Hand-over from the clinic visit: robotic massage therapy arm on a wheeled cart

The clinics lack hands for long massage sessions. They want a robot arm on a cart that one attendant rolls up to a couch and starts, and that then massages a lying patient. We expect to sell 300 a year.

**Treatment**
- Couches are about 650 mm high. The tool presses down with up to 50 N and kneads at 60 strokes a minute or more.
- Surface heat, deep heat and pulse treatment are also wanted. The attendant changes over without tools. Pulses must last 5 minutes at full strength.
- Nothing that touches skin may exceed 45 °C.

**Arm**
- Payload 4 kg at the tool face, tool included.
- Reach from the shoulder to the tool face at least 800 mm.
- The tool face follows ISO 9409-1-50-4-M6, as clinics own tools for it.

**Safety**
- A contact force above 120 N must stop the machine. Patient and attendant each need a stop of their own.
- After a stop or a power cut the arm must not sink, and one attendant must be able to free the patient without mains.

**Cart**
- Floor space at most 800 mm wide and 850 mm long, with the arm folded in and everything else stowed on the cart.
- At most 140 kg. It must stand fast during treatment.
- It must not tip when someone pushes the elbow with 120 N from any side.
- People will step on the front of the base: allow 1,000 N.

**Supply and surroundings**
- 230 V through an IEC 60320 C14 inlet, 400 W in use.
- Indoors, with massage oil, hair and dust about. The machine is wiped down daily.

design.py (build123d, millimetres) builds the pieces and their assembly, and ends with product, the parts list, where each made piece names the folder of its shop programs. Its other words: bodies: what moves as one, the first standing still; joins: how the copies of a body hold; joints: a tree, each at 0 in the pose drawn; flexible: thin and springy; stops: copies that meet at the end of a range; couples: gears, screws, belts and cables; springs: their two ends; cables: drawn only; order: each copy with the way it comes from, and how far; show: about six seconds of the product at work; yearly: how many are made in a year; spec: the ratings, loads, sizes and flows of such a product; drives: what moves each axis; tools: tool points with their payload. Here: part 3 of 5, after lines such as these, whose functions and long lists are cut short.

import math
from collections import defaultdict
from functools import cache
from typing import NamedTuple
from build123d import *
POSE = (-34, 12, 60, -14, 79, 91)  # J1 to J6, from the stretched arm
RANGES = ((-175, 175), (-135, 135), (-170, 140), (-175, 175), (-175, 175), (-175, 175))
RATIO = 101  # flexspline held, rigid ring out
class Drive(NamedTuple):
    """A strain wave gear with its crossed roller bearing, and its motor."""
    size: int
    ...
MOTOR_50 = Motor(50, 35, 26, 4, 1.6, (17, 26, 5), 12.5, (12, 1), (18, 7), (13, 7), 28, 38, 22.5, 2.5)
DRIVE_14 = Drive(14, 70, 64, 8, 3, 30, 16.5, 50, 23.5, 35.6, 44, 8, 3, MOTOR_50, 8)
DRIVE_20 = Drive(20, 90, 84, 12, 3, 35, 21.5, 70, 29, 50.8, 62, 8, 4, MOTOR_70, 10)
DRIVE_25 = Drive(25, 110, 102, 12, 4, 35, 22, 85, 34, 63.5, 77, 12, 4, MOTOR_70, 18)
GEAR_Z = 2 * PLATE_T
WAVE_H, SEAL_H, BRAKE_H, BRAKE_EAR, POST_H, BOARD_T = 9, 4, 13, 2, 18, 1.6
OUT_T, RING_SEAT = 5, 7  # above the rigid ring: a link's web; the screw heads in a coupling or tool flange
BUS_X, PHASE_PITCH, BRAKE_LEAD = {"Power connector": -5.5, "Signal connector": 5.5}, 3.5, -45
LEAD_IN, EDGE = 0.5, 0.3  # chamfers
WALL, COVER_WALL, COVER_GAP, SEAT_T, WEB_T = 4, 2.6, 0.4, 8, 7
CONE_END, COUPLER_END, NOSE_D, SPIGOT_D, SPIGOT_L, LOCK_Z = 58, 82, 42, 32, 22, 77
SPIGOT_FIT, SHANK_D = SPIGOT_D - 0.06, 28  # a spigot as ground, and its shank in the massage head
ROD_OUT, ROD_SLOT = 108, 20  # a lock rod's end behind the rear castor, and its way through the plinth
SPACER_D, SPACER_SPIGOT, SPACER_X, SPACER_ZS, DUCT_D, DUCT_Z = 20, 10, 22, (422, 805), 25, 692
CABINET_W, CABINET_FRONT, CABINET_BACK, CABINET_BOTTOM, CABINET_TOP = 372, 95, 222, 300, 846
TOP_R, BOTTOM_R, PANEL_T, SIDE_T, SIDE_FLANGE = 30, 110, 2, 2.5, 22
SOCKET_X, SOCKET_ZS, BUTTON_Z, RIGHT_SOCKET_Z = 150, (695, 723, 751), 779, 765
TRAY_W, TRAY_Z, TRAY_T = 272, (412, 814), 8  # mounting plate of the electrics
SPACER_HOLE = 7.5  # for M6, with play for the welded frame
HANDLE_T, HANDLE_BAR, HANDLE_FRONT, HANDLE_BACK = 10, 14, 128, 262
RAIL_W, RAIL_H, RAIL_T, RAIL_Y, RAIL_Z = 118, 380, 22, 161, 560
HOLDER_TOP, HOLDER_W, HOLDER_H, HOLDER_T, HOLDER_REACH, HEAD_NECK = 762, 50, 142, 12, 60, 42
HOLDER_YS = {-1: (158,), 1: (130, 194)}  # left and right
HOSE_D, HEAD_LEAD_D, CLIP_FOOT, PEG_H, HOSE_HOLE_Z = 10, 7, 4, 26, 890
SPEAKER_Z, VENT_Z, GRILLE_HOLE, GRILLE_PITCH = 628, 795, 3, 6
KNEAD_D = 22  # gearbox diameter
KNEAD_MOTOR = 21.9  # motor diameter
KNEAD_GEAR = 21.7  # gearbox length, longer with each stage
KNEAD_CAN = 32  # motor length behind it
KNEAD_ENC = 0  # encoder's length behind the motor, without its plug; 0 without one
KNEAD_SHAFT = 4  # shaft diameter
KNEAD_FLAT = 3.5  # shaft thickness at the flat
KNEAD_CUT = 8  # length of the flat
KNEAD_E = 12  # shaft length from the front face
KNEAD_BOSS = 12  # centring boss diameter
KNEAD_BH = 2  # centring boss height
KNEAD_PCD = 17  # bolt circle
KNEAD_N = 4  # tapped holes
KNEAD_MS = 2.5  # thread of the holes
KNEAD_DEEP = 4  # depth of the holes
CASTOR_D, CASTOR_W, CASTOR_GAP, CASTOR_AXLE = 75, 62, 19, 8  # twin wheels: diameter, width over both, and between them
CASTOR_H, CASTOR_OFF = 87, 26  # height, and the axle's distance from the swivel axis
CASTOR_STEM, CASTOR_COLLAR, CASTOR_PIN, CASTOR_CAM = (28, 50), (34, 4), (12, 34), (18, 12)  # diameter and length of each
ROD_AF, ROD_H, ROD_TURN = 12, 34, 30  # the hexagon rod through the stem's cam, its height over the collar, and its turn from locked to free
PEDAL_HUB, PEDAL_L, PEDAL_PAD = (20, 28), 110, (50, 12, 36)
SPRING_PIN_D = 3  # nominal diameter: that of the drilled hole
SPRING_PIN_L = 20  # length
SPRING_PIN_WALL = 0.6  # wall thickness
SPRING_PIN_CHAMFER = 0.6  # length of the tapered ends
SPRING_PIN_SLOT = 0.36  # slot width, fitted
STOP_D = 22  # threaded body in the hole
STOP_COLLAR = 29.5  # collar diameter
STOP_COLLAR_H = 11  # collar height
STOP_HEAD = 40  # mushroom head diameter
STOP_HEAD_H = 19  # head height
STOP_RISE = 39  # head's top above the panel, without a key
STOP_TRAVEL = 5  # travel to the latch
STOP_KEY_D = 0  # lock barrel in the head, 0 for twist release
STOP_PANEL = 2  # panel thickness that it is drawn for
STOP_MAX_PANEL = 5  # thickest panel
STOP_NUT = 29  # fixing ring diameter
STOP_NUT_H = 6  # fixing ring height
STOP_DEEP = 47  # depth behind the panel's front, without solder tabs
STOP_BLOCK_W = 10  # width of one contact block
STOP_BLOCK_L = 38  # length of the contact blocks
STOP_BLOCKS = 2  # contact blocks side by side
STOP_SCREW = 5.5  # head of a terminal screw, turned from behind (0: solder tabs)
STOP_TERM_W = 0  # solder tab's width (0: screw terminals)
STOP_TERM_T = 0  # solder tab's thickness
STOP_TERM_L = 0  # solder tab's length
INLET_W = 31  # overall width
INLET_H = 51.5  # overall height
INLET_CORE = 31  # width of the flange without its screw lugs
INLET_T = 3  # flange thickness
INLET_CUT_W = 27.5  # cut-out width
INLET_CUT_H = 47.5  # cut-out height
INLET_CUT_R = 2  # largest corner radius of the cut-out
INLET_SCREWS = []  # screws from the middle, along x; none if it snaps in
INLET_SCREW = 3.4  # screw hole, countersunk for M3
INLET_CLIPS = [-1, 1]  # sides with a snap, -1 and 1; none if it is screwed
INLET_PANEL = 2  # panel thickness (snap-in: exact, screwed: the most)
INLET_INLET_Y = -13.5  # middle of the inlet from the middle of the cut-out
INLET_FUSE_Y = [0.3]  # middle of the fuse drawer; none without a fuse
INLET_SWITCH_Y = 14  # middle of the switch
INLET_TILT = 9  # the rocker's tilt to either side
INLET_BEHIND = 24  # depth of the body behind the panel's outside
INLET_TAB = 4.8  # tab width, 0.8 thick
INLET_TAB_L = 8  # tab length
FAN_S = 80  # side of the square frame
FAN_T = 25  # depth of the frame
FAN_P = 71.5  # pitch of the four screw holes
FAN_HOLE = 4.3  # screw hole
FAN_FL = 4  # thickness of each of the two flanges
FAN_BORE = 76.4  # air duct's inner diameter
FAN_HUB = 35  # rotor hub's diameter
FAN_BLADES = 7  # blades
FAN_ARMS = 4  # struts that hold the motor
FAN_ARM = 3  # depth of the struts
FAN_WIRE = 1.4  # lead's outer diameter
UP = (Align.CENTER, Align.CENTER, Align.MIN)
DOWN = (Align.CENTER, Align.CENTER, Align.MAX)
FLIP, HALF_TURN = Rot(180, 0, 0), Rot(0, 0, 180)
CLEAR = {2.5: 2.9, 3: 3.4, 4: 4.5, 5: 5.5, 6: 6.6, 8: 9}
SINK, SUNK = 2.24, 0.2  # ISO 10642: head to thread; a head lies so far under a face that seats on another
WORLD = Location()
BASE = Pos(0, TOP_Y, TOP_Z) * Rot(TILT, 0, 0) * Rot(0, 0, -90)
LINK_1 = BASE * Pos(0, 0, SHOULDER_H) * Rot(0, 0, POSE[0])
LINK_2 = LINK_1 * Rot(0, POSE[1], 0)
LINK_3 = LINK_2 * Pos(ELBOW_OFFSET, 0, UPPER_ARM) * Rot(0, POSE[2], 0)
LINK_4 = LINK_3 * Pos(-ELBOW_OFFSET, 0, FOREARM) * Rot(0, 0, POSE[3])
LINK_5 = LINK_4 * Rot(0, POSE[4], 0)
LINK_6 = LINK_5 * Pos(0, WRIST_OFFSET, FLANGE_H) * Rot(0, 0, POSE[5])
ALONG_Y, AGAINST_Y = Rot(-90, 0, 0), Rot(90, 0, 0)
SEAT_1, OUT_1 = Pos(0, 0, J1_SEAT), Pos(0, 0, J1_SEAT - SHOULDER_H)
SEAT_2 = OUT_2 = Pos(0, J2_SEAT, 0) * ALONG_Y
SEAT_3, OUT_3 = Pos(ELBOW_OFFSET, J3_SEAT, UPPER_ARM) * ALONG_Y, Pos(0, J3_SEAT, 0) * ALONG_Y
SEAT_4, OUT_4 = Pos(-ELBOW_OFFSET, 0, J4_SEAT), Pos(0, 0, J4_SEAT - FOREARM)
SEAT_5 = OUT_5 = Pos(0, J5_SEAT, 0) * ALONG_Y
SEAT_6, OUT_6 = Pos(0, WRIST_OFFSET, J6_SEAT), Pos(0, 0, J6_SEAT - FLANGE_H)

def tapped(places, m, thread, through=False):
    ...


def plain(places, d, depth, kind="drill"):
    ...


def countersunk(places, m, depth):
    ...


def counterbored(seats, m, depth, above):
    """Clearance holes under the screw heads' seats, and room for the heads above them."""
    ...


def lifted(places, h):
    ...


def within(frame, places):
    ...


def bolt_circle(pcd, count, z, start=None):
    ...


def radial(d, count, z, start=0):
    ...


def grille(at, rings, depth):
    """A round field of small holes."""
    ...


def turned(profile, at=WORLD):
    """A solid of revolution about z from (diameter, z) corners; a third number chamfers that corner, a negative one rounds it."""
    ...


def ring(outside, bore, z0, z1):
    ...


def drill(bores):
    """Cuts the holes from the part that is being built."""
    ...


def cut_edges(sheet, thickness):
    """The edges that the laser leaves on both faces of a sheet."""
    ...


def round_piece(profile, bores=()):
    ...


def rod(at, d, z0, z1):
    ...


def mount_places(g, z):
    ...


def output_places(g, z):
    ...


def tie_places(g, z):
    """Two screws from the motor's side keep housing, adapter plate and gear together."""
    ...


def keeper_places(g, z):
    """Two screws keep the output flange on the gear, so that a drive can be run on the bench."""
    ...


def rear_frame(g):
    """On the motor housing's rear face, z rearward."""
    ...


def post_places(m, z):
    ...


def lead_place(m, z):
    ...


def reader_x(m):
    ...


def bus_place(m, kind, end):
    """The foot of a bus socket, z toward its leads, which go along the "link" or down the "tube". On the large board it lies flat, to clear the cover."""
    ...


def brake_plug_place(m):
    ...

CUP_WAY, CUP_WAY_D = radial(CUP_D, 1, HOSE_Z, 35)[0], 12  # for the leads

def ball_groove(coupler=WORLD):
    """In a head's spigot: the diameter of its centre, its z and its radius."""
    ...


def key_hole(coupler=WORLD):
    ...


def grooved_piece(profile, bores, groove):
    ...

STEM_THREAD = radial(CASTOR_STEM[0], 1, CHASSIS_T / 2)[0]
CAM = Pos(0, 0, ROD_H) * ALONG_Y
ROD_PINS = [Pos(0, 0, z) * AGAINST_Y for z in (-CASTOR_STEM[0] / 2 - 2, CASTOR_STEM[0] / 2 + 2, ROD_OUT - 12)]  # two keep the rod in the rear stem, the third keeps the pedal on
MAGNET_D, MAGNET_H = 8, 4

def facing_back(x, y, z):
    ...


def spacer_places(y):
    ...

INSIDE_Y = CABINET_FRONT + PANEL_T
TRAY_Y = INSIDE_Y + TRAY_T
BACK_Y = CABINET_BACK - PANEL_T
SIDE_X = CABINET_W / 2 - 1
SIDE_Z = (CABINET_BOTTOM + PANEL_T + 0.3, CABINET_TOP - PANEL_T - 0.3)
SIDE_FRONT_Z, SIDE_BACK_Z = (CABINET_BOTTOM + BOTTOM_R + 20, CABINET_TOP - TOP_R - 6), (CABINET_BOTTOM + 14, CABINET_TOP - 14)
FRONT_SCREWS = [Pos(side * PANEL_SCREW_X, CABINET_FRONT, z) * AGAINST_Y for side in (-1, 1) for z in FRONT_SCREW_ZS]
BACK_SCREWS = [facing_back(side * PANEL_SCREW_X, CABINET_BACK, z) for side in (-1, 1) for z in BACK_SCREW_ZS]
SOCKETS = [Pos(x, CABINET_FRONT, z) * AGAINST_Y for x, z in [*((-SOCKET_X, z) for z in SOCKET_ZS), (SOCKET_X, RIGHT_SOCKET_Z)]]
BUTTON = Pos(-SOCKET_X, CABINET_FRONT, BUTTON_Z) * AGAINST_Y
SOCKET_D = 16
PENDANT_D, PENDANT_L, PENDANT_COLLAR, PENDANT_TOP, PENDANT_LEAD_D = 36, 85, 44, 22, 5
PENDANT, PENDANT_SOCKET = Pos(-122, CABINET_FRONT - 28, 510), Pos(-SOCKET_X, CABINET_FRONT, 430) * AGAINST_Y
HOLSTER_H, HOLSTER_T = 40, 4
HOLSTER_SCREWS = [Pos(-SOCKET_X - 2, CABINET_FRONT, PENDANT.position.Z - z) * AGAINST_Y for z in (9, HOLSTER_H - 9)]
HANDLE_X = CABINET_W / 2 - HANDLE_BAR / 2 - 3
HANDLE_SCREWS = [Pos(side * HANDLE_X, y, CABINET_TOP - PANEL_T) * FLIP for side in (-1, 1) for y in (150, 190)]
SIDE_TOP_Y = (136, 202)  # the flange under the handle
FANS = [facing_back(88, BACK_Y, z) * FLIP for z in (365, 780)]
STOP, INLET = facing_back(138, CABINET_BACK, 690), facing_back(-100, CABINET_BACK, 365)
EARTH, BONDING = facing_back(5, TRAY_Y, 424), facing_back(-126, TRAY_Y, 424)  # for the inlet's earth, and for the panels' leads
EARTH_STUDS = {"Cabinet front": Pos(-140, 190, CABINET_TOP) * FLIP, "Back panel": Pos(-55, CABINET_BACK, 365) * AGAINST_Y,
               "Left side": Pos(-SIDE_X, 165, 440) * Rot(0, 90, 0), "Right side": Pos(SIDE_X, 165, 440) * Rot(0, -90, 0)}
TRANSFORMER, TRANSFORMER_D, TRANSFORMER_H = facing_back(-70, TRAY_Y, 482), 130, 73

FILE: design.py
PAD_D, PAD_T = 110, 2  # it is clamped between two rubber pads by a steel disc
# Boxes on the mounting plate: x, z, width, height, depth; each has an ear above and below
UNITS = {"Supply 48 V": (76, 537, 115, 215, 50), "Supply 24 V": (-112, 630, 43, 130, 86), "Safety relay": (-64, 620, 45, 100, 80),
         "Therapy driver": (-21, 612, 34, 90, 72), "Arm controller": (78, 735, 110, 120, 56), "Computer": (-74, 760, 116, 70, 76),
         "Release battery": (7.5, 582, 20, 135, 72), "Force monitor": (3, 755, 22.5, 60, 70), "Inrush limiter": (7.5, 468, 20, 42, 60)}
EAR, EAR_W = 11, 60


def unit_screws(name):
    x, z, _, height, _ = UNITS[name]
    return [facing_back(x, TRAY_Y, z + side * (height + EAR) / 2) for side in (-1, 1)]


def fan_screws():
    return [fan * at * Pos(0, 0, -PANEL_T) * FLIP for fan in FANS for at in GridLocations(FAN_P, FAN_P, 2, 2).local_locations]


def cabinet_outline(inset, back):
    """The cabinet from the side, in y and z."""
    front, low, high = CABINET_FRONT + inset, CABINET_BOTTOM + inset, CABINET_TOP - inset
    with BuildSketch() as outline:
        Polygon((front, low), (back, low), (back, high), (front, high), align=None)
        lower, upper = outline.vertices().group_by(Axis.X)[0].sort_by(Axis.Y)
        fillet(lower, BOTTOM_R - inset)
        fillet(outline.vertices().sort_by_distance(upper)[0], TOP_R - inset)
    return outline.sketch


@cache
def make_cabinet_front():
    with BuildPart() as front:
        with BuildSketch(Plane.YZ):
            add(cabinet_outline(0, CABINET_BACK))
            add(cabinet_outline(PANEL_T, CABINET_BACK), mode=Mode.SUBTRACT)
        extrude(amount=CABINET_W / 2, both=True)
        chamfer(cut_edges(front, PANEL_T), EDGE)
        drill(cabinet_front_holes())
    return front.part


def cabinet_front_holes():
    return (plain(FRONT_SCREWS + HANDLE_SCREWS + HOLSTER_SCREWS, CLEAR[4], PANEL_T) + plain([*SOCKETS, PENDANT_SOCKET, BUTTON], SOCKET_D + 0.2, PANEL_T) + plain(spacer_places(INSIDE_Y), SPACER_HOLE, PANEL_T)
            + plain([facing_back(0, INSIDE_Y, DUCT_Z)], DUCT_D + 5, PANEL_T) + plain([EARTH_STUDS["Cabinet front"] * FLIP], 4, PANEL_T))


def rail_screws(side):
    return [Pos(side * (SIDE_X - SIDE_T), RAIL_Y + 15, RAIL_Z + end * (RAIL_H / 2 - 14)) * Rot(0, -90 * side, 0) for end in (-1, 1)]


def holder_places(side):
    return [Pos(side * (SIDE_X + RAIL_T), y, HOLDER_TOP) * Rot(0, 0, 90 - 90 * side) for y in HOLDER_YS[side]]


HOLDER_SCREWS = [Pos(0, 0, z) * Rot(0, 90, 0) for z in (-45, -112)]


def side_holes(side):
    return plain(panel_screws(side, -PANEL_T), 5.4, SIDE_T) + plain([at * FLIP for at in HANDLE_SCREWS if at.position.X * side > 0], CLEAR[4], SIDE_T)


def panel_screws(side, lift):
    return [at for at in lifted(FRONT_SCREWS + BACK_SCREWS, lift) if at.position.X * side > 0]


@cache
def make_right_side():
    """A flat side with a flange bent in at the front, at the back and under the handle; each bend ends in two reliefs."""
    with BuildPart() as panel:
        with BuildSketch(Plane.YZ.offset(SIDE_X)):
            add(cabinet_outline(PANEL_T + 0.3, BACK_Y))
        extrude(amount=-SIDE_T)
        for y, z, along, (start, end) in ((INSIDE_Y, SIDE_FRONT_Z[0], (0, 0, 1), SIDE_FRONT_Z), (BACK_Y, SIDE_BACK_Z[1], (0, 0, -1), SIDE_BACK_Z),
                                          (SIDE_TOP_Y[0], CABINET_TOP - PANEL_T, (0, 1, 0), SIDE_TOP_Y)):
            edge, length = Plane((SIDE_X, y, z), x_dir=(1, 0, 0), z_dir=along), end - start
            with Locations(edge.location):
                Box(10, 4 * SIDE_T, length, align=UP, mode=Mode.SUBTRACT)
            with Locations(edge.offset(-SIDE_T).location, edge.offset(length).location):
                Box(10, 6 * SIDE_T, SIDE_T, align=UP, mode=Mode.SUBTRACT)
            with BuildSketch(edge) as flange:
                Polygon((0, 0), (0, 3 * SIDE_T), (-SIDE_T, 3 * SIDE_T), (-SIDE_T, SIDE_T), (-SIDE_FLANGE, SIDE_T), (-SIDE_FLANGE, 0), align=None)
                fillet(flange.vertices().sort_by_distance((0, 0, 0))[0], 2 * SIDE_T)
                fillet(flange.vertices().sort_by_distance((-SIDE_T, SIDE_T, 0))[0], SIDE_T)
            extrude(amount=length)
        chamfer(cut_edges(panel, SIDE_T), EDGE)
        drill(side_holes(1) + plain(rail_screws(1), CLEAR[4], SIDE_T) + plain([EARTH_STUDS["Right side"] * FLIP], 4, SIDE_T)
              + [hole._replace(sink=hole.d + 2 * EDGE) for hole in grille(Pos(SIDE_X, RAIL_Y, VENT_Z) * Rot(0, 90, 0), 3, SIDE_T)])
    return panel.part


@cache
def make_left_side():
    with BuildPart() as panel:
        mirror(make_right_side(), Plane.YZ)
    return panel.part


@cache
def make_back_panel():
    with BuildPart() as panel:
        with Locations((0, BACK_Y + PANEL_T / 2, SIDE_Z[0])):
            Box(2 * SIDE_X, PANEL_T, SIDE_Z[1] - SIDE_Z[0], align=UP)
        with BuildSketch(*[Plane(at) for at in FANS]):
            for y in range(-32, 33, 8):
                with Locations((0, y)):
                    SlotOverall(round(2 * math.sqrt((FAN_BORE / 2) ** 2 - y ** 2)), 4)
        extrude(amount=-PANEL_T, mode=Mode.SUBTRACT)
        chamfer(cut_edges(panel, PANEL_T), EDGE)
        with BuildSketch(Plane(INLET)):  # IEC 60320 C14
            RectangleRounded(INLET_CUT_W, INLET_CUT_H, 1)
        extrude(amount=-PANEL_T, mode=Mode.SUBTRACT)
        drill(plain(BACK_SCREWS, CLEAR[4], PANEL_T) + plain(fan_screws(), CLEAR[5], PANEL_T) + plain([STOP], 22.3, PANEL_T) + plain([EARTH_STUDS["Back panel"] * FLIP], 4, PANEL_T))
    return panel.part


TRANSFORMER_BOLT = TRANSFORMER * Pos(0, 0, SUNK - TRAY_T) * FLIP


def mounting_plate_holes():
    return (plain(spacer_places(TRAY_Y), SPACER_HOLE, TRAY_T) + tapped([EARTH, BONDING, *(at for name in UNITS for at in unit_screws(name))], 4, TRAY_T, True)
            + countersunk([TRANSFORMER_BOLT], 8, TRAY_T))


@cache
def make_mounting_plate():
    with BuildPart() as plate:
        with BuildSketch(Plane.XZ.offset(-TRAY_Y)):
            with Locations((0, sum(TRAY_Z) / 2)):
                RectangleRounded(TRAY_W, TRAY_Z[1] - TRAY_Z[0], 5)
            with Locations((0, DUCT_Z)):
                Circle(DUCT_D / 2, mode=Mode.SUBTRACT)
        extrude(amount=TRAY_T)
        drill(mounting_plate_holes())
    return plate.part


def handle_holes():
    return tapped(lifted(HANDLE_SCREWS, -PANEL_T), 4, 6.6)


def top_outline(grow, back):
    """Round the cabinet's top: open to the front, with round corners at the back."""
    with BuildSketch() as outline:
        with Locations((0, HANDLE_FRONT)):
            Rectangle(2 * (HANDLE_X + grow), back + grow - HANDLE_FRONT, align=(Align.CENTER, Align.MIN))
        fillet(outline.vertices().group_by(Axis.Y)[-1], 22 + grow)
    return outline.sketch


HANDLE_EDGE, MAT_T, RAIL_EDGE, RAIL_R = 4, 1.5, 8, 26


@cache
def make_handle():
    with BuildPart() as handle:
        with BuildSketch(Plane.XY.offset(CABINET_TOP)):
            add(top_outline(HANDLE_BAR / 2, HANDLE_BACK - HANDLE_BAR / 2))
            add(top_outline(-HANDLE_BAR / 2, HANDLE_BACK - HANDLE_BAR / 2), mode=Mode.SUBTRACT)
            with Locations((-HANDLE_X, HANDLE_FRONT), (HANDLE_X, HANDLE_FRONT)):
                Circle(HANDLE_BAR / 2)
        extrude(amount=HANDLE_T)
        fillet(handle.edges().group_by(Axis.Z)[-1], HANDLE_EDGE)
        chamfer(handle.edges().group_by(Axis.Z)[0], LEAD_IN)
        drill(handle_holes())
    return handle.part


@cache
def make_tray_mat():
    with BuildPart() as mat:
        with BuildSketch(Plane((0, HANDLE_FRONT + 8, CABINET_TOP))):
            RectangleRounded(2 * HANDLE_X - HANDLE_BAR - 4, CABINET_BACK - HANDLE_FRONT - 9, 8, align=(Align.CENTER, Align.MIN))
        extrude(amount=MAT_T)
    return mat.part


def rail_holes(side):
    return tapped(lifted(rail_screws(side), -SIDE_T) + [holder * at for holder in holder_places(side) for at in HOLDER_SCREWS], 4, 11)


RAIL_POCKET, RAIL_POCKET_R, RAIL_POCKET_Z = (RAIL_W - 16, 230, RAIL_T - 6), 12, RAIL_Z - 48


@cache
def make_rail(side):
    with BuildPart() as rail:
        with BuildSketch(Plane.YZ.offset(side * SIDE_X)):
            with Locations((RAIL_Y, RAIL_Z)):
                RectangleRounded(RAIL_W, RAIL_H, RAIL_R)
        extrude(amount=side * RAIL_T)
        fillet(rail.edges().group_by(Axis.X)[-(side > 0)], RAIL_EDGE)
        with BuildSketch(Plane.YZ.offset(side * SIDE_X)):
            with Locations((RAIL_Y, RAIL_POCKET_Z)):
                RectangleRounded(*RAIL_POCKET[:2], RAIL_POCKET_R)
        extrude(amount=side * RAIL_POCKET[2], mode=Mode.SUBTRACT)
        drill(rail_holes(side))
    return rail.part


HOLDER_SHELF, HOLDER_SEAT, HEAD_COLLAR = 10, 2, 52


@cache
def make_holder():
    """A grooved tongue that bends out into a fork; a head's collar lies in the fork's recess."""
    with BuildPart() as holder:
        with BuildSketch(Plane.XZ) as side:
            Polygon((0, 0), (0, -HOLDER_H), (HOLDER_T, -HOLDER_H), (HOLDER_T, -HOLDER_SHELF), (HOLDER_REACH, -HOLDER_SHELF), (HOLDER_REACH, 0), align=None)
            fillet(side.vertices().sort_by_distance((0, 0, 0))[0], 18)
            fillet(side.vertices().sort_by_distance((HOLDER_T, -HOLDER_SHELF, 0))[0], 8)
        extrude(amount=HOLDER_W / 2, both=True)
        fillet(holder.edges().filter_by(Axis.X).group_by(Axis.Z)[0], HOLDER_W / 2 - 1)
        with BuildSketch(Plane.YZ.offset(HOLDER_T)):
            with Locations((0, -HOLDER_H / 2 - 8)):
                SlotOverall(HOLDER_H - 28, HOLDER_W - 12, rotation=90)
                SlotOverall(HOLDER_H - 48, HOLDER_W - 32, rotation=90, mode=Mode.SUBTRACT)
        extrude(amount=-5, mode=Mode.SUBTRACT)
        with Locations((HOLDER_REACH, 0, 0)):
            Cylinder(HEAD_COLLAR / 2 + 5, HOLDER_SHELF, align=DOWN)
            CounterBoreHole(HEAD_NECK / 2 + 1, HEAD_COLLAR / 2 + 0.5, HOLDER_SEAT, HOLDER_SHELF)
            Box(HEAD_COLLAR, HEAD_NECK + 1, 3 * HOLDER_SHELF, align=(Align.MIN, Align.CENTER, Align.CENTER), mode=Mode.SUBTRACT)
        drill(counterbored(lifted(HOLDER_SCREWS, 7), 4, 7, HOLDER_T - 7))
    return holder.part


@cache
def make_holster():
    """A ring for the patient's stop"""
    x, y, top = PENDANT.position
    with BuildPart() as holster:
        with BuildSketch(Plane.XY.offset(top)):
            with Locations((-SOCKET_X - 10, CABINET_FRONT)):
                Rectangle(x + SOCKET_X + 10, HOLSTER_T, align=(Align.MIN, Align.MAX))
            with Locations((x, y)):
                Circle(PENDANT_D / 2 + 1 + HOLSTER_T)
                Rectangle(PENDANT_D - 6, CABINET_FRONT - y, align=(Align.CENTER, Align.MIN))
                Circle(PENDANT_D / 2 + 0.5, mode=Mode.SUBTRACT)
        extrude(amount=-HOLSTER_H)
        chamfer(holster.faces().sort_by(Axis.Z)[-1].inner_wires()[0].edges(), 1.5)
        drill(plain(lifted(HOLSTER_SCREWS, HOLSTER_T), CLEAR[4], HOLSTER_T))
    return holster.part


# ================================================================ parked heads (z = 0 under the collar)
HEAD_BORE, BELL_D, BELL_H, BELL_MOUTH, PROBE_H, BARREL_H, GUN_NOSE_H = 34, 92, 84, 76, 34, 72, 138
CAP_SHOULDER, CAP_SKIRT, CAP_BORE, BARREL_BORE = 6, 8, 22, 38
CAP_COUPLER = Pos(0, 0, CAP_SHOULDER + COUPLER_END) * FLIP  # the arm's coupler, when it holds this head
# Each lead is clamped by a cord grip, M12 x 1.5 to EN 60423, which is screwed onto a spot face; a narrower bore gives its thread a thick wall
GLAND_M, GLAND_THREAD, GLAND_AF, GLAND_L, SPOT_D, SPOT_DEPTH, WAIST_BORE = 12, 8, 14, 34, 17, 2, 26
CAP_LEAD = Pos(0, SPOT_DEPTH - HEAD_NECK / 2, -19) * AGAINST_Y
GUN_LEAD = Pos(0, 0, BARREL_H) * CAP_LEAD * Pos(0, 0, (HEAD_COLLAR - HEAD_NECK) / 2)  # at the side, since the spigot takes the top
TOGGLES = ((-342, 202, 340), (285, 205, 520))  # on the leads of the heat head and the wave head
BELL_VENTS, BELL_VENT_D, BELL_VENT_H = bolt_circle(102, 3, 7 - BELL_H, 0), 32, 2.5  # sawn slots


def head_cap_profile(bore=HEAD_BORE):
    """The collar lies in a holder; the spigot fits the arm's coupler."""
    top = CAP_SHOULDER + SPIGOT_L
    return [(bore - 5, -CAP_SKIRT), (bore - 0.1, -CAP_SKIRT, LEAD_IN), (bore - 0.1, 0, -0.5), (HEAD_COLLAR, 0), (HEAD_COLLAR, 5, -2), (NOSE_D, 5), (NOSE_D, CAP_SHOULDER, EDGE),
            (SPIGOT_FIT, CAP_SHOULDER), (SPIGOT_FIT, top, -2), (0, top), (0, top - 4), (CAP_BORE, top - 4, -1), (CAP_BORE, 2), (bore - 5, 2)]


@cache
def make_head_cap(bore=HEAD_BORE):
    return grooved_piece(head_cap_profile(bore), key_hole(CAP_COUPLER), ball_groove(CAP_COUPLER))


def lead_hole(at=CAP_LEAD):
    return plain(lifted([at], 2 * SPOT_DEPTH), SPOT_D, 2 * SPOT_DEPTH, "flat") + tapped([at], GLAND_M, GLAND_THREAD, True)


@cache
def make_cord_grip():
    """Body, clamping nut and ribbed bend guard."""
    with BuildPart() as grip:
        with BuildSketch():
            RegularPolygon(GLAND_AF / 2, 6, major_radius=False)
        extrude(amount=4)
        add(turned([(0, -GLAND_THREAD), (GLAND_M, -GLAND_THREAD, LEAD_IN), (GLAND_M, 5), (GLAND_AF, 5), (GLAND_AF, 13, -1.2), (10, 13), (HEAD_LEAD_D + 1.5, GLAND_L), (0, GLAND_L)]))
        add([rod(WORLD, 11 - 0.3 * k, 15 + 3 * k, 16.5 + 3 * k) for k in range(6)])
        Hole(HEAD_LEAD_D / 2)
    return grip.part


@cache
def make_lead_toggle():
    """Clips round a lead; its eye goes over a peg on the arm."""
    with BuildPart() as toggle:
        with BuildSketch(Plane.XZ):
            with Locations((-9, 0)):
                Circle(4.5)
                Circle(2.5, mode=Mode.SUBTRACT)
        extrude(amount=1, both=True)
        add(turned([(HEAD_LEAD_D - 0.4, -4), (HEAD_LEAD_D + 6, -4, -1.5), (HEAD_LEAD_D + 6, 4, -1.5), (HEAD_LEAD_D - 0.4, 4)]))
    return toggle.part


def bell_profile():
    return [(BELL_MOUTH, -BELL_H), (BELL_D, -BELL_H, -4), (BELL_D, -66, -14), (HEAD_NECK + 6, -40, -32), (HEAD_NECK, -14), (HEAD_NECK, 0), (HEAD_BORE, 0, LEAD_IN),
            (HEAD_BORE, -CAP_SKIRT - 1), (WAIST_BORE, -CAP_SKIRT - 1), (WAIST_BORE, -32), (BELL_MOUTH - 4, -66), (BELL_MOUTH - 4, 4 - BELL_H), (BELL_MOUTH, 4 - BELL_H)]


@cache
def make_bell():
    with BuildPart() as bell:
        add(turned(bell_profile()))
        with Locations(*BELL_VENTS):
            Cylinder(BELL_VENT_D / 2, BELL_VENT_H, align=UP, mode=Mode.SUBTRACT)
        drill(lead_hole())
    return bell.part


def heat_plate_profile():
    return [(0, -10), (BELL_MOUTH - 0.1, -10, -3), (BELL_MOUTH - 0.1, 4, LEAD_IN), (BELL_MOUTH - 10, 4), (BELL_MOUTH - 10, -6), (0, -6)]


@cache
def make_heat_plate():
    return round_piece(heat_plate_profile())


@cache
def make_heater():
    return round_piece([(0, 0), (56, 0), (56, 4, 1), (0, 4)])


def probe_body_profile():
    high, low = -CAP_SKIRT - 1, CAP_LEAD.position.Z - GLAND_M / 2 - 2.5
    return [(HEAD_BORE, -PROBE_H), (HEAD_NECK, -PROBE_H, 1), (HEAD_NECK, 0), (HEAD_BORE, 0, LEAD_IN), (HEAD_BORE, high), (WAIST_BORE, high), (WAIST_BORE, low, LEAD_IN), (HEAD_BORE, low)]


@cache
def make_probe_body():
    return round_piece(probe_body_profile(), lead_hole())


# The radio-frequency current runs through the skin from the centre electrode to the ring round it; each has a face and a shank
INSULATOR_DS, CENTRE_DS = (28, 24), (16, 8)
# Two thermistors lie flush in the insulator's face, beside the centre electrode's edge, where the skin gets hottest
SKIN_SENSORS, SKIN_SENSOR_D, SKIN_SENSOR_L = bolt_circle(20, 2, 5, 0), 1.6, 10


def electrode_profile():
    face, shank = INSULATOR_DS
    return [(face, -5), (HEAD_NECK - 2, -5, -3), (HEAD_NECK - 2, 0), (HEAD_BORE - 0.1, 0), (HEAD_BORE - 0.1, 4, LEAD_IN), (shank, 4), (shank, 0, LEAD_IN), (face, 0)]


@cache
def make_electrode():
    return round_piece(electrode_profile())


def insulator_profile():
    (face, shank), (recess, bore) = INSULATOR_DS, CENTRE_DS
    return [(recess, -5), (face - 0.1, -5), (face - 0.1, 0, LEAD_IN), (shank - 0.1, 0), (shank - 0.1, 5, LEAD_IN), (bore, 5), (bore, -2), (recess, -2)]


def insulator_holes():
    return plain(SKIN_SENSORS, 1.7, SKIN_SENSOR_L)


@cache
def make_insulator():
    return round_piece(insulator_profile(), insulator_holes())


@cache
def make_skin_thermistor():
    """Its collar stops on the insulator's back."""
    return round_piece([(0, -SKIN_SENSOR_L), (SKIN_SENSOR_D, -SKIN_SENSOR_L, -EDGE), (SKIN_SENSOR_D, 0), (2.6, 0), (2.6, 1), (0, 1)])


def centre_electrode_profile():
    face, shank = CENTRE_DS
    return [(0, -5), (face - 0.1, -5), (face - 0.1, -2, LEAD_IN), (shank - 0.4, -2), (shank - 0.4, 6, LEAD_IN), (0, 6)]


@cache
def make_centre_electrode():
    return round_piece(centre_electrode_profile())


def gun_barrel_profile():
    return [(*corner, LEAD_IN) for corner in ring(HEAD_COLLAR, BARREL_BORE, 0, BARREL_H)]


@cache
def make_gun_barrel():
    return round_piece(gun_barrel_profile(), lead_hole(GUN_LEAD))


# The pulse unit's can is bonded into the aluminium nose, and the nose into the barrel, with heat-conducting epoxy: 2.5 K/W to the air, 670 J/K.
# On the can sit a thermistor, by which the driver holds it under 39 C (after nearly 6 minutes at 30 W), and a cut-out in series with the coil
PULSE_UNIT_H, PULSE_SEAT = 110, 30 - GUN_NOSE_H
CAN_TOP = Pos(0, 0, PULSE_SEAT + PULSE_UNIT_H)
CUT_OUT, CUT_OUT_SIZE = CAN_TOP * Pos(-8, 0), (9, 4.5)
CAN_SENSOR, CAN_SENSOR_SIZE = CAN_TOP * Pos(9, 0), (5, 2.5)
NOSE_SEAM = (HEAD_NECK, PULSE_SEAT + 2, 0.5)  # a fine groove above the vents: diameter of its centre, z, radius


def gun_nose_profile():
    return [(16, -GUN_NOSE_H), (HEAD_NECK, -GUN_NOSE_H, -12.5), (HEAD_NECK, 0), (BARREL_BORE - 0.1, 0), (BARREL_BORE - 0.1, 12, LEAD_IN), (32, 12), (32, PULSE_SEAT), (16, PULSE_SEAT)]


def gun_nose_holes():
    """Vents for the air that the applicator drives before it."""
    return plain(radial(HEAD_NECK, 12, PULSE_SEAT - 5), GRILLE_HOLE, 14)


@cache
def make_gun_nose():
    return grooved_piece(gun_nose_profile(), gun_nose_holes(), NOSE_SEAM)


@cache
def make_pulse_unit():
    """Coil, striker and return spring in one can, with the applicator below."""
    return round_piece([(0, -34), (15, -34, -4), (15, 0), (31.9, 0, 1), (31.9, PULSE_UNIT_H, 1), (0, PULSE_UNIT_H)])


# ================================================================ bought electrics
@cache
def make_unit(name):
    _, _, width, height, depth = UNITS[name]
    with BuildPart() as unit:
        Box(width, height, depth, align=UP)
        chamfer(unit.edges().filter_by(Axis.Z), 1.5)
        with Locations((0, 0, depth)):
            with GridLocations(0, 7, 1, height // 14):  # cooling slots
                Box(width - 12, 3, 3, mode=Mode.SUBTRACT)
        Box(min(width - 6, EAR_W), height + 2 * EAR, 2.5, align=UP)
        with GridLocations(0, height + EAR, 1, 2):
            Hole(CLEAR[4] / 2)
    return unit.part


@cache
def make_transformer():
    """A toroid with a potted centre."""
    return round_piece([(CLEAR[8], 0), (TRANSFORMER_D, 0, -16), (TRANSFORMER_D, TRANSFORMER_H, -16), (CLEAR[8], TRANSFORMER_H)])


@cache
def make_duct_bush():
    return round_piece([(DUCT_D - 3, -TRAY_T), (DUCT_D + 0.04, -TRAY_T, LEAD_IN), (DUCT_D + 0.04, 0), (DUCT_D + 3, 0), (DUCT_D + 3, 1.5), (DUCT_D - 3, 1.5, -1)])


@cache
def make_cup_bush():
    return round_piece(ring(CUP_WAY_D + 0.04, CUP_WAY_D - 2, -5.5, -0.7))


@cache
def make_clinch_nut():
    return round_piece([(4, -0.9), (5.4, -0.9), (5.4, 0), (7.9, 0), (7.9, 2), (4, 2)])


@cache
def make_earth_stud():
    return round_piece([(0, 0), (4, 0), (4, 10, 0.45), (0, 10)])


@cache
def make_magnet():
    return round_piece([(0, 0), (MAGNET_D, 0, 0.2), (MAGNET_D, MAGNET_H, 0.2), (0, MAGNET_H)])


@cache
def make_nut():
    with BuildPart() as nut:
        with BuildSketch():
            RegularPolygon(3.5, 6, major_radius=False)
            Circle(2, mode=Mode.SUBTRACT)
        extrude(amount=3.2)
    return nut.part

@cache
def make_lock_nut():
    with BuildPart() as nut:
        with BuildSketch():
            RegularPolygon(6.5, 6, major_radius=False)
            Circle(4, mode=Mode.SUBTRACT)
        extrude(amount=6.8)
        add(turned([(8, 6.8), (12.2, 6.8), (10.4, 9.2), (8, 9.2)]))
    return nut.part


@cache
def make_toothed_washer():
    with BuildPart() as washer:
        with BuildSketch():
            Circle(4)
            Circle(2.15, mode=Mode.SUBTRACT)
            with PolarLocations(4, 11):
                Rectangle(2, 0.5, mode=Mode.SUBTRACT)
        extrude(amount=1.5)
    return washer.part


@cache
def make_socket():
    return round_piece([(0, -20), (SOCKET_D, -20, 1), (SOCKET_D, 0), (20, 0), (20, 3, 1), (12, 3), (12, -10), (0, -10)])


@cache
def make_power_button():
    return round_piece([(0, -20), (SOCKET_D, -20, 1), (SOCKET_D, 0), (24, 0), (24, 3, 1), (19, 3), (19, 6, -2), (0, 6)])


@cache
def make_panel_nut():
    with BuildPart() as nut:
        with BuildSketch():
            RegularPolygon(9.5, 6, major_radius=False)
            Circle(SOCKET_D / 2, mode=Mode.SUBTRACT)
        extrude(amount=-3)
    return nut.part


@cache
def make_pendant():
    """The grip, with the brake release key in its collar."""
    with BuildPart() as grip:
        add(turned([(0, -PENDANT_L - 15), (9, -PENDANT_L - 15), (14, -PENDANT_L), (PENDANT_D, -PENDANT_L, -9), (PENDANT_D, 0), (PENDANT_COLLAR, 0), (PENDANT_COLLAR, PENDANT_TOP, -3), (0, PENDANT_TOP)]))
        add(rod(radial(PENDANT_COLLAR, 1, PENDANT_TOP / 2 - 1, -90)[0], 12, -3, 1.5))
    return grip.part


@cache
def make_pendant_button():
    return round_piece([(0, 0), (18, 0), (18, 5), (32, 5, -1), (32, 17, -7), (0, 17)])


PLUG_L = 52


@cache
def make_plug():
    return round_piece([(0, -10), (12, -10, LEAD_IN), (12, 3), (16, 3), (16, 32, 1), (12, 32), (9, PLUG_L), (0, PLUG_L)])


@cache
def make_flange_fitting():
    """The guiding button and the M8 socket in the tool flange."""
    return round_piece([(0, -8), (8, -8, LEAD_IN), (8, 0), (12, 0), (12, 4, 1), (6, 4), (6, 3), (0, 3)])


@cache
def make_earth_tag():
    with BuildPart() as tag:
        with BuildSketch():
            Circle(4.5)
            Rectangle(5, 11, align=(Align.CENTER, Align.MIN))
            Circle(CLEAR[4] / 2, mode=Mode.SUBTRACT)
        extrude(amount=1)
    return tag.part


def make_knead_gearbox():
    with BuildPart() as box:
        with Locations((0, 0, -KNEAD_GEAR / 2)):
            Cylinder(KNEAD_D / 2, KNEAD_GEAR)
        chamfer(box.edges(), 0.4)
        with BuildSketch(Plane.XY.offset(-KNEAD_DEEP - 1), Plane.XY.offset(2 - KNEAD_GEAR)):
            Circle(KNEAD_D / 2)
            Circle(KNEAD_D / 2 - 0.4, mode=Mode.SUBTRACT)
        extrude(amount=0.5, mode=Mode.SUBTRACT)  # joints of front cover, ring gear and motor flange
        with Locations((0, 0, KNEAD_BH / 2)):
            Cylinder(KNEAD_BOSS / 2, KNEAD_BH)
        with PolarLocations(KNEAD_PCD / 2, KNEAD_N, 45):
            Cylinder(KNEAD_MS / 2, 2 * KNEAD_DEEP, mode=Mode.SUBTRACT)
        Cylinder(KNEAD_SHAFT / 2 + 0.1, 2 * KNEAD_DEEP, mode=Mode.SUBTRACT)
    return box.part


def make_knead_motor():
    end = -KNEAD_GEAR - KNEAD_CAN
    with BuildPart() as motor:
        with Locations((0, 0, end + KNEAD_CAN / 2)):
            Cylinder(KNEAD_MOTOR / 2, KNEAD_CAN)
        fillet(motor.edges().group_by(Axis.Z)[0], KNEAD_MOTOR * 0.03)
        with Locations((0, 0, end + KNEAD_CAN * 0.45)):
            Cylinder(KNEAD_MOTOR / 2 + 0.08, KNEAD_CAN * 0.6)  # flux ring rolled round the can
        if KNEAD_ENC:
            with Locations((0, 0, end - KNEAD_ENC / 2)):
                Cylinder(KNEAD_MOTOR * 0.45, KNEAD_ENC)  # encoder under its cap
            with Locations((0, -KNEAD_MOTOR * 0.2, end - KNEAD_ENC - 2)):
                Box(15, 5, 5)  # six-way plug
            with Locations((0, -KNEAD_MOTOR * 0.2, end - KNEAD_ENC - 3)):
                Box(13, 3.6, 4, mode=Mode.SUBTRACT)
        else:
            with Locations((0, 0, end - 1)):
                Cylinder(KNEAD_MOTOR * 0.16, 2)  # rear bearing
            with Locations((KNEAD_MOTOR * 0.33, 0, end - 2.5), (-KNEAD_MOTOR * 0.33, 0, end - 2.5)):
                Box(0.5, KNEAD_MOTOR * 0.09, 7)  # terminals
    return motor.part


def make_knead_shaft():
    with BuildPart() as shaft:
        with Locations((0, 0, (KNEAD_E - KNEAD_DEEP) / 2)):
            Cylinder(KNEAD_SHAFT / 2, KNEAD_E + KNEAD_DEEP)
        chamfer(shaft.edges().group_by(Axis.Z)[-1], 0.4)
        with Locations((KNEAD_FLAT, 0, KNEAD_E - KNEAD_CUT / 2)):
            Box(KNEAD_SHAFT, KNEAD_SHAFT, KNEAD_CUT, mode=Mode.SUBTRACT)  # the flat
    return shaft.part


def cam_shape(play=0, turn=0):
    """With play and a turn, it is the cam's room in the stem, whose ends stop the lobe."""
    d, width = (size + play for size in CASTOR_CAM)
    return rod(CAM, d, -width / 2, width / 2).fuse(Solid.make_cylinder(d / 2 + 3, width, Plane((0, 0, -width / 2)), 30 + turn).moved(CAM * Rot(0, 0, 60)))


def stem_threads():
    return tapped([STEM_THREAD], 6, 13)


@cache
def make_castor_head():
    (stem, top), (collar, under), (pin, low) = CASTOR_STEM, CASTOR_COLLAR, CASTOR_PIN
    with BuildPart() as head:
        add(turned([(0, -low), (pin, -low), (pin, -under), (collar, -under), (collar, 0), (stem - 0.1, 0), (stem - 0.1, top, 1.5), (0, top)]))
        add([cam_shape(0.1, ROD_TURN), rod(CAM, ROD_AF + 3, -stem, stem)], mode=Mode.SUBTRACT)
        drill(stem_threads())
    return head.part


@cache
def make_castor_cam():
    with BuildPart() as cam:
        add(cam_shape())
        with BuildSketch(Plane(CAM)):
            RegularPolygon(ROD_AF / 2 + 0.05, 6, major_radius=False)
        extrude(amount=CASTOR_CAM[1], both=True, mode=Mode.SUBTRACT)
        chamfer([edge for face in cam.faces().filter_by(Axis.Y) for wire in face.inner_wires() for edge in wire.edges()], 1)
    return cam.part


CASTOR_HUB = Pos(CASTOR_OFF, 0, CASTOR_D / 2 - CASTOR_H) * ALONG_Y
CASTOR_BOSS = CASTOR_D - 15


@cache
def make_castor_body():
    with BuildPart() as body:
        add([rod(CASTOR_HUB, CASTOR_BOSS, -CASTOR_GAP / 2, CASTOR_GAP / 2), rod(WORLD, CASTOR_GAP - 1, CASTOR_D / 2 - CASTOR_H, -CASTOR_COLLAR[1]),
             rod(CASTOR_HUB, CASTOR_AXLE, 4 - CASTOR_W / 2, CASTOR_W / 2 - 4)])
        add(rod(WORLD, CASTOR_PIN[0] + 0.1, -CASTOR_PIN[1], 0), mode=Mode.SUBTRACT)
    return body.part


@cache
def make_castor_wheel():
    inner, outer, bore = CASTOR_GAP / 2 + 0.2, CASTOR_W / 2, CASTOR_AXLE + 0.1
    return round_piece([(bore, inner), (CASTOR_D, inner, -2.5), (CASTOR_D, outer, -2.5), (CASTOR_BOSS, outer), (CASTOR_BOSS - 3, outer - 1.5), (0, outer - 1.5), (0, outer - 4), (bore, outer - 4)])


@cache
def make_castor_pedal():
    """Trodden level, it locks; a toe lifts it to roll. It is drawn about its pin."""
    (d, length), socket = PEDAL_HUB, ROD_OUT - ROD_PINS[-1].position.Z
    with BuildPart() as pedal:
        with Locations((PEDAL_L, 0, length / 2 - socket)):
            Box(*PEDAL_PAD)
        fillet(pedal.edges(), 4)
        with BuildSketch(Plane.XY.offset(-socket)):
            Circle(d / 2)
            Rectangle(PEDAL_L, 8, align=(Align.MIN, Align.CENTER))
        extrude(amount=length)
        with BuildSketch():
            RegularPolygon(ROD_AF / 2 + 0.05, 6, major_radius=False)
        extrude(amount=socket, both=True, mode=Mode.SUBTRACT)
        drill(plain(lifted([AGAINST_Y], d / 2), SPRING_PIN_D, d))
    return pedal.part


@cache
def make_spring_pin_pin():
    with BuildPart() as pin:
        with Locations((0, 0, -SPRING_PIN_L / 2)):
            Cylinder(SPRING_PIN_D / 2, SPRING_PIN_L)
            chamfer(pin.edges().filter_by(GeomType.CIRCLE), SPRING_PIN_CHAMFER, 0.5 * SPRING_PIN_WALL)
            Cylinder(SPRING_PIN_D / 2 - SPRING_PIN_WALL, SPRING_PIN_L, mode=Mode.SUBTRACT)
        with Locations((0, -SPRING_PIN_D / 2, -SPRING_PIN_L / 2)):
            Box(SPRING_PIN_SLOT, SPRING_PIN_D, SPRING_PIN_L, mode=Mode.SUBTRACT)
    return pin.part


def make_stop_body():
    with BuildPart() as body:
        Cylinder(STOP_COLLAR / 2, STOP_COLLAR_H, align=(Align.CENTER, Align.CENTER, Align.MIN))
        fillet(body.edges().group_by(Axis.Z)[-1], 1.2)
        Cylinder(STOP_D / 2, STOP_MAX_PANEL + STOP_NUT_H + 2, rotation=(180, 0, 0), align=(Align.CENTER, Align.CENTER, Align.MIN))
        with Locations((0, 0, STOP_COLLAR_H)):
            Cylinder(0.41 * STOP_D + 0.15, 2 * STOP_TRAVEL + 2, mode=Mode.SUBTRACT)  # the head's stem slides here
    return body.part


def make_stop_head():
    with BuildPart() as head:
        with Locations((0, 0, STOP_RISE - STOP_HEAD_H / 2)):
            Cylinder(STOP_HEAD / 2, STOP_HEAD_H)
        fillet(head.edges().group_by(Axis.Z)[-1], 0.5 * STOP_HEAD_H)
        fillet(head.edges().group_by(Axis.Z)[0], 1.5)
        with Locations((0, 0, STOP_COLLAR_H - 0.8)):
            Cylinder(0.41 * STOP_D, STOP_RISE - STOP_COLLAR_H - 2, align=(Align.CENTER, Align.CENTER, Align.MIN))
        if STOP_KEY_D:
            with Locations((0, 0, STOP_RISE - 1)):
                Cylinder(STOP_KEY_D / 2, 5, align=(Align.CENTER, Align.CENTER, Align.MIN))
            with Locations((0, 0, STOP_RISE + 4)):
                Box(2, 0.55 * STOP_KEY_D, 6, mode=Mode.SUBTRACT)  # keyway
        else:
            with BuildSketch(Plane.XY.offset(STOP_RISE)):  # arrows that show the way to turn
                for a in (0, 120, 240):
                    SlotArc(CenterArc((0, 0), 0.19 * STOP_HEAD, a, 60), 0.035 * STOP_HEAD)
                    with Locations(Location((0.19 * STOP_HEAD * math.cos(math.radians(a)), 0.19 * STOP_HEAD * math.sin(math.radians(a)), 0), (0, 0, a + 30))):
                        RegularPolygon(0.07 * STOP_HEAD, 3)
            extrude(amount=-0.7, mode=Mode.SUBTRACT)
    return head.part


def make_stop_nut():
    with BuildPart() as nut:
        with Locations((0, 0, -STOP_PANEL - STOP_NUT_H / 2)):
            Cylinder(STOP_NUT / 2, STOP_NUT_H)
            with PolarLocations(STOP_NUT / 2, 12):
                Cylinder(0.05 * STOP_NUT, STOP_NUT_H, mode=Mode.SUBTRACT)
            Cylinder(STOP_D / 2, STOP_NUT_H, mode=Mode.SUBTRACT)
    return nut.part


def make_stop_contacts():
    top = -STOP_MAX_PANEL - STOP_NUT_H - 2
    with BuildPart() as contacts:
        with Locations((0, 0, top - 3)):
            Box(STOP_COLLAR, STOP_COLLAR, 6)  # coupling on the body's end
        fillet(contacts.edges().filter_by(Axis.Z), 2)
        with Locations((0, 0, (top - 6 - STOP_DEEP) / 2)):
            with GridLocations(STOP_BLOCK_W, 0, STOP_BLOCKS, 1):
                Box(STOP_BLOCK_W - 0.3, STOP_BLOCK_L, STOP_DEEP + top - 6)
        if STOP_SCREW:
            with GridLocations(STOP_BLOCK_W, STOP_BLOCK_L, STOP_BLOCKS, 2):
                with Locations((0, 0, 8 - STOP_DEEP)):
                    Box(4.5, 12, 4.5, mode=Mode.SUBTRACT)  # the wire goes in at the block's end
            with GridLocations(STOP_BLOCK_W, STOP_BLOCK_L - 10, STOP_BLOCKS, 2):
                with Locations((0, 0, -STOP_DEEP)):
                    Cylinder(STOP_SCREW / 2 + 0.5, 6, mode=Mode.SUBTRACT)
                with Locations((0, 0, 2.2 - STOP_DEEP)):
                    Cylinder(STOP_SCREW / 2, 2.4)  # terminal screw, sunk
                with Locations((0, 0, 1 - STOP_DEEP)):
                    Box(STOP_SCREW, 1, 1.6, mode=Mode.SUBTRACT)
        else:
            with Locations((0, 0, -STOP_DEEP - STOP_TERM_L / 2)):
                with GridLocations(STOP_BLOCK_W, STOP_BLOCK_L - 1.6 * STOP_TERM_W, STOP_BLOCKS, 2):
                    Box(STOP_TERM_W, STOP_TERM_T, STOP_TERM_L)
    return contacts.part


def make_inlet_inlet():
    floor = INLET_T - 16.5  # the pins stand on it
    with BuildPart() as inlet:
        with BuildSketch():
            RectangleRounded(INLET_CORE, INLET_H, 2)
            for x in INLET_SCREWS:
                with Locations((x, 0)):
                    Circle(INLET_W / 2 - abs(x))
            make_hull()
        extrude(amount=INLET_T)
        with BuildSketch():
            RectangleRounded(INLET_CUT_W - 0.4, INLET_CUT_H - 0.4, INLET_CUT_R + 0.3)
        extrude(amount=-INLET_BEHIND)
        with BuildSketch(Plane.XY.offset(INLET_T)):
            with Locations((0, INLET_INLET_Y)):
                Polygon((-12.3, -8.3), (12.3, -8.3), (12.3, 3.3), (7.3, 8.3), (-7.3, 8.3), (-12.3, 3.3), align=None)
        extrude(amount=-16.5, mode=Mode.SUBTRACT)
        with Locations((-7, INLET_INLET_Y - 2, floor - 0.5), (7, INLET_INLET_Y - 2, floor - 0.5), (0, INLET_INLET_Y + 2, floor - 0.5)):
            Box(2, 4, 15.5, align=(Align.CENTER, Align.CENTER, Align.MIN))
        with Locations((-7, INLET_INLET_Y - 2, -INLET_BEHIND), (7, INLET_INLET_Y - 2, -INLET_BEHIND), (0, INLET_INLET_Y + 2, -INLET_BEHIND), *[(x, INLET_SWITCH_Y + y, -INLET_BEHIND) for x in (-4, 4) for y in (-3.5, 3.5)]):
            Box(0.8, INLET_TAB, 2 * INLET_TAB_L)
        with Locations((0, INLET_SWITCH_Y, INLET_T)):
            Box(19.2, 13, 18, mode=Mode.SUBTRACT)  # the rocker's well
        for x in INLET_SCREWS:
            with Locations((x, 0, INLET_T)):
                CounterSinkHole(INLET_SCREW / 2, 3.2)
        for side in INLET_CLIPS:  # snaps that spring out behind the panel
            with BuildSketch(Plane.XZ):
                Polygon((side * (INLET_CUT_W / 2 - 0.5), -INLET_PANEL - 0.1), (side * (INLET_CUT_W / 2 + 1), -INLET_PANEL - 0.1), (side * (INLET_CUT_W / 2 - 0.5), -INLET_PANEL - 7), align=None)
            extrude(amount=4, both=True)
        for y in INLET_FUSE_Y:
            with BuildSketch(Plane.XY.offset(INLET_T)):
                with Locations((0, y)):
                    Rectangle(24, 8)
                    Rectangle(23, 7, mode=Mode.SUBTRACT)
                with Locations((0, y - 3)):
                    Rectangle(7, 2)  # notch to pull the drawer out
            extrude(amount=-1.5, mode=Mode.SUBTRACT)
    return inlet.part


def make_inlet_rocker():
    with BuildPart() as rocker:
        with BuildSketch(Plane.XZ):
            Polygon((-8.8, 3.2), (0, 1.8), (8.8, 3.2), (8.2, -3), (-8.2, -3), align=None)
        extrude(amount=6.3, both=True)
    return rocker.part.moved(Location((0, INLET_SWITCH_Y, INLET_T - 1), (0, -INLET_TILT, 0)))


def make_fan_frame():
    with BuildPart() as frame:
        with BuildSketch(Plane.XY, Plane.XY.offset(FAN_T - FAN_FL)):
            RectangleRounded(FAN_S, FAN_S, (FAN_S - FAN_P) * 0.42)
        extrude(amount=FAN_FL)
        with Locations((0, 0, FAN_T / 2)):
            Cylinder(FAN_S / 2 - 0.2, FAN_T)
            Cylinder(FAN_BORE / 2, FAN_T, mode=Mode.SUBTRACT)
        with Locations((0, 0, FAN_ARM / 2)):
            Cylinder(FAN_HUB / 2, FAN_ARM)  # motor's base, with the circuit board inside
        reach = (FAN_BORE + 1 - FAN_HUB) / 2 + 1
        for k in range(FAN_ARMS):
            with Locations(Location((0, 0, 0), (0, 0, 360 / FAN_ARMS * k - 90)) * Location((FAN_HUB / 2 - 1 + reach / 2, 0, FAN_ARM / 2))):
                Box(reach, 2 * FAN_WIRE + 1.4, FAN_ARM)
        with Locations(*[(x, y, FAN_T / 2) for x in (-FAN_P / 2, FAN_P / 2) for y in (-FAN_P / 2, FAN_P / 2)]):
            Cylinder(FAN_HOLE / 2, FAN_T, mode=Mode.SUBTRACT)
        with Locations((0, -FAN_HUB / 2 + 1 - FAN_S / 2, FAN_WIRE / 2)):
            Box(2 * FAN_WIRE + 0.1, FAN_S, FAN_WIRE + 0.1, mode=Mode.SUBTRACT)  # the leads' channel, out through the flange
    return frame.part


def make_fan_rotor():
    low, high = FAN_ARM + 0.4, FAN_T - 0.5
    tall, tip = high - low - 0.8, FAN_BORE / 2 - 0.012 * FAN_S - 0.1
    with BuildPart() as blade:
        for r, lean in ((FAN_HUB / 2 - 0.6, 48), (tip + 2, 28)):
            c, s = math.cos(math.radians(lean)), math.sin(math.radians(lean))
            half = tall / s / 2 * 0.94
            with BuildSketch(Plane((r, 0, (low + high) / 2), (0, c, s), (1, 0, 0))):
                with BuildLine():
                    ThreePointArc((-half, 0), (0, half * 0.14 + 0.5 + FAN_S / 150), (half, 0))
                    ThreePointArc((half, 0), (0, half * 0.14), (-half, 0))
                make_face()
        loft()
        with Locations((0, 0, (low + high) / 2)):
            Cylinder(tip, high - low, mode=Mode.INTERSECT)
    with BuildPart() as rotor:
        with Locations((0, 0, (low + high) / 2)):
            Cylinder(FAN_HUB / 2, high - low)
        fillet(rotor.edges().group_by(Axis.Z)[-1], FAN_HUB * 0.04)
        for k in range(FAN_BLADES):
            add(blade.part.rotate(Axis.Z, 360 / FAN_BLADES * k))
    return rotor.part


# ================================================================ where each copy stands, what joins it, and when it goes in
PLACES, BODIES, JOINS, JOINTS, STOPS, COUPLES, DRIVES = defaultdict(list), {"cart": []}, [], [], [], [], []


def put(piece, body, *places):
    """Places copies of a piece on a body, and gives their names."""
    names = [f"{piece}-{len(PLACES[piece]) + k + 1}" for k in range(len(places))]
    PLACES[piece] += places
    BODIES.setdefault(body, []).extend(names)
    return names


def join(these, that, how):
    JOINS.extend([this, that[0], how] for this in these)
    return these


def point(at, x=0, y=0, z=0):
    return [round(v, 4) for v in (at * Pos(x, y, z)).position]


def way(at, x=0, y=0, z=1):
    return [round(v, 7) for v in ((at * Pos(x, y, z)).position - at.position).normalized()]


def step(copies, at=None, travel=60):
    """A step of the assembly: the copies come in against the z of a place."""
    return {"put": copies, "from": way(at), "travel": travel} if at else {"put": copies}


def each(piece, body, places, travel=45):
    """One step for all the copies that come from the same side."""
    steps = {}
    for name, at in zip(put(piece, body, *places), places):
        steps.setdefault(tuple(round(v, 3) for v in way(at)), step([], at, travel))["put"].append(name)
    return list(steps.values())


def group(name, steps, at, travel):
    return [{"group": name, "steps": steps}, step(["@" + name], at, travel)]


def bearing(name, at, shaft, shaft_body, housing, housing_body, on_shaft="press"):
    # The outer ring's light press is backed by retaining compound
    return join(put(f"{name} inner ring", shaft_body, at), shaft, on_shaft) + join(put(f"{name} outer ring", housing_body, at), housing, "press")


class Axle(NamedTuple):
    drive: Drive
    held: str  # the body that holds the drive
    seat: Location
    turned: str  # the body on its output
    out: Location


AXES = {"J1": Axle(DRIVE_20, "cart", BASE * SEAT_1, "shoulder", LINK_1 * OUT_1), "J2": Axle(DRIVE_25, "upper arm", LINK_2 * SEAT_2, "shoulder", LINK_1 * OUT_2),
        "J3": Axle(DRIVE_20, "upper arm", LINK_2 * SEAT_3 * HALF_TURN, "elbow", LINK_3 * OUT_3 * HALF_TURN), "J4": Axle(DRIVE_14, "elbow", LINK_3 * SEAT_4, "forearm", LINK_4 * OUT_4),
        "J5": Axle(DRIVE_14, "forearm", LINK_4 * SEAT_5, "wrist", LINK_5 * OUT_5), "J6": Axle(DRIVE_14, "wrist", LINK_5 * SEAT_6, "tool", LINK_6 * OUT_6)}
RATINGS = {14: (10, 36, 120), 20: (52, 107, 90), 25: (87, 204, 90)}  # the gears' N m, rated and peak; degrees a second


def board_frame(name):
    """On the underside of a drive's board, z away from the motor."""
    g, _, seat, _, _ = AXES[name]
    return seat * rear_frame(g) * Pos(0, 0, BRAKE_EAR + POST_H)


def fit_drive(name):
    """Places one drive, lists its joint, and gives the steps that build it on the bench and screw it into its link."""
    g, held, seat, turns, out = AXES[name]
    m, n, spins = g.motor, g.size, f"{name} rotor"
    rear, balls = seat * rear_frame(g), "Bearing 6803" if m is MOTOR_50 else "Bearing 6805"
    board_at = board_frame(name)
    housing, shaft, adapter = put(f"Motor housing {n}", held, seat), put(f"Motor shaft {n}", spins, seat), put(f"Adapter plate {n}", held, seat)
    stator = join(put(f"Stator {n}", held, seat), housing, "glue") + put(f"Windings {n}", held, seat)
    rotor = join(put(f"Rotor {n}", spins, seat), shaft, "glue")
    wave, flexspline = join(put(f"Wave generator {n}", spins, seat), shaft, "glue"), put(f"Flexspline {n}", held, seat)
    rigid = put(f"Rigid ring {n}", turns, out)
    flange = put(f"Output flange {n}", turns, out)
    tube = join(put(f"Cable tube {n}", turns, out), flange, "press")
    board = put(f"Drive board {m.d}", held, board_at)
    onward = {"Bus terminator": "Signal connector"} if name == "J6" else {kind: kind for kind in BUS_X}
    plugs = [("Brake connector", brake_plug_place(m)), *((kind, bus_place(m, kind, "link")) for kind in BUS_X), *((piece, bus_place(m, kind, "tube")) for piece, kind in onward.items())]
    steps = [
        step(housing), step(join(put("Lead bush", held, rear * lead_place(m, 0)), housing, "press"), rear), step(stator, seat),
        step(bearing(balls, seat * Pos(0, 0, g.wall - m.bearing[2]), shaft, spins, housing, held), seat),
        step(shaft, seat, 100), step(rotor, seat, 90), step(adapter, seat),
        step(join(put(f"Shaft seal {m.d}", held, seat * Pos(0, 0, GEAR_Z + 2 - SEAL_H)), adapter, "press"), seat),
        step(flexspline + put(f"Roller ring {n}", held, seat) + rigid + wave, seat), *each("Countersunk screw M2.5x12", held, within(seat, tie_places(g, SUNK)), 20),
        step(join(put(f"{balls} inner ring", spins, seat * Pos(0, 0, g.top)), shaft, "press") + put(f"{balls} outer ring", turns, seat * Pos(0, 0, g.top)), seat, 20),
        step(put(f"Preload spring {m.d}", turns, seat * Pos(0, 0, g.top + m.bearing[2])), seat, 20),
        step(join(put(f"Tube bush {m.d}", spins, rear), shaft, "press"), rear, 20),
        *group(f"{name} flange", [step(flange), step(tube, rear, 30)], seat, 130), *each("Countersunk screw M3x10", turns, within(out, keeper_places(g, g.flange - SUNK)), 20),
        step(put(f"Brake {m.d}", held, rear) + put(f"Brake disc {m.d}", spins, rear), rear, 30),
        *each(f"Standoff {m.d}", held, within(rear, post_places(m, BRAKE_EAR)), 30),
        step(join(put(f"Motor encoder ring {m.d}", spins, rear), shaft, "glue"), rear, 20),
        step(join(put(f"Output encoder ring {m.d}", turns, rear), tube, "glue"), rear, 20),
        *group(f"{name} board", [step(board), step(join(put("Encoder reader", held, board_at * Pos(reader_x(m), 0)), board, "solder"), seat, 10),
                                 step(join([put(piece, held, board_at * at)[0] for piece, at in plugs], board, "solder"), rear, 10)], rear, 20),
        *each(f"Screw M{m.post_m}x6", held, within(board_at, post_places(m, BOARD_T)), 20)]
    k = list(AXES).index(name)
    parent, child, sense = (turns, held, -1) if name == "J2" else (held, turns, 1)
    rated, peak, speed = RATINGS[n]
    centre = (LINK_1, LINK_2, LINK_3, LINK_4, LINK_5, LINK_6)[k] if name in ("J2", "J3", "J5") else seat * Pos(0, 0, g.top)
    JOINTS.append({"name": name, "type": "hinge", "on": parent, "moves": child, "at": point(centre), "axis": way(seat), "range": [end - POSE[k] for end in RANGES[k]]})
    JOINTS.append({"name": spins, "type": "hinge", "on": held, "moves": spins, "at": point(seat), "axis": way(seat)})
    COUPLES.append({"follows": spins, "drive": name, "ratio": sense * RATIO, "between": wave + (rigid if sense > 0 else flexspline), "unit": True})
    DRIVES.append({"joint": name, "by": stator[:1] + rotor, "rated": rated, "peak": peak, "speed": speed, "brake": True})
    return [*group(f"{name} drive", steps, seat, 130), *each(f"Screw M{g.m}x{g.screw_l}", held, within(seat, mount_places(g, GEAR_Z + g.ring_h)), 70)]


def fit_flanged_drive(name, flange="Coupling flange"):
    """As fit_drive, and then the ring that carries the next link or the tool."""
    g, _, seat, turns, out = AXES[name]
    return [*fit_drive(name), step(put(flange, turns, out), seat, 30), *each("Screw M3x12", turns, within(out, output_places(g, g.top + RING_SEAT)))]


def fit_seam_ring(name, link, rim):
    g, held, seat, _, _ = AXES[name]
    return step(join(put(f"Seam ring {g.size}", held, seat * Pos(0, 0, rim)), link, "glue"), seat)


def web_screws(name):
    g, _, _, turns, out = AXES[name]
    return each("Screw M4x20", turns, within(out, output_places(g, g.top + OUT_T + WEB_T)), 30)
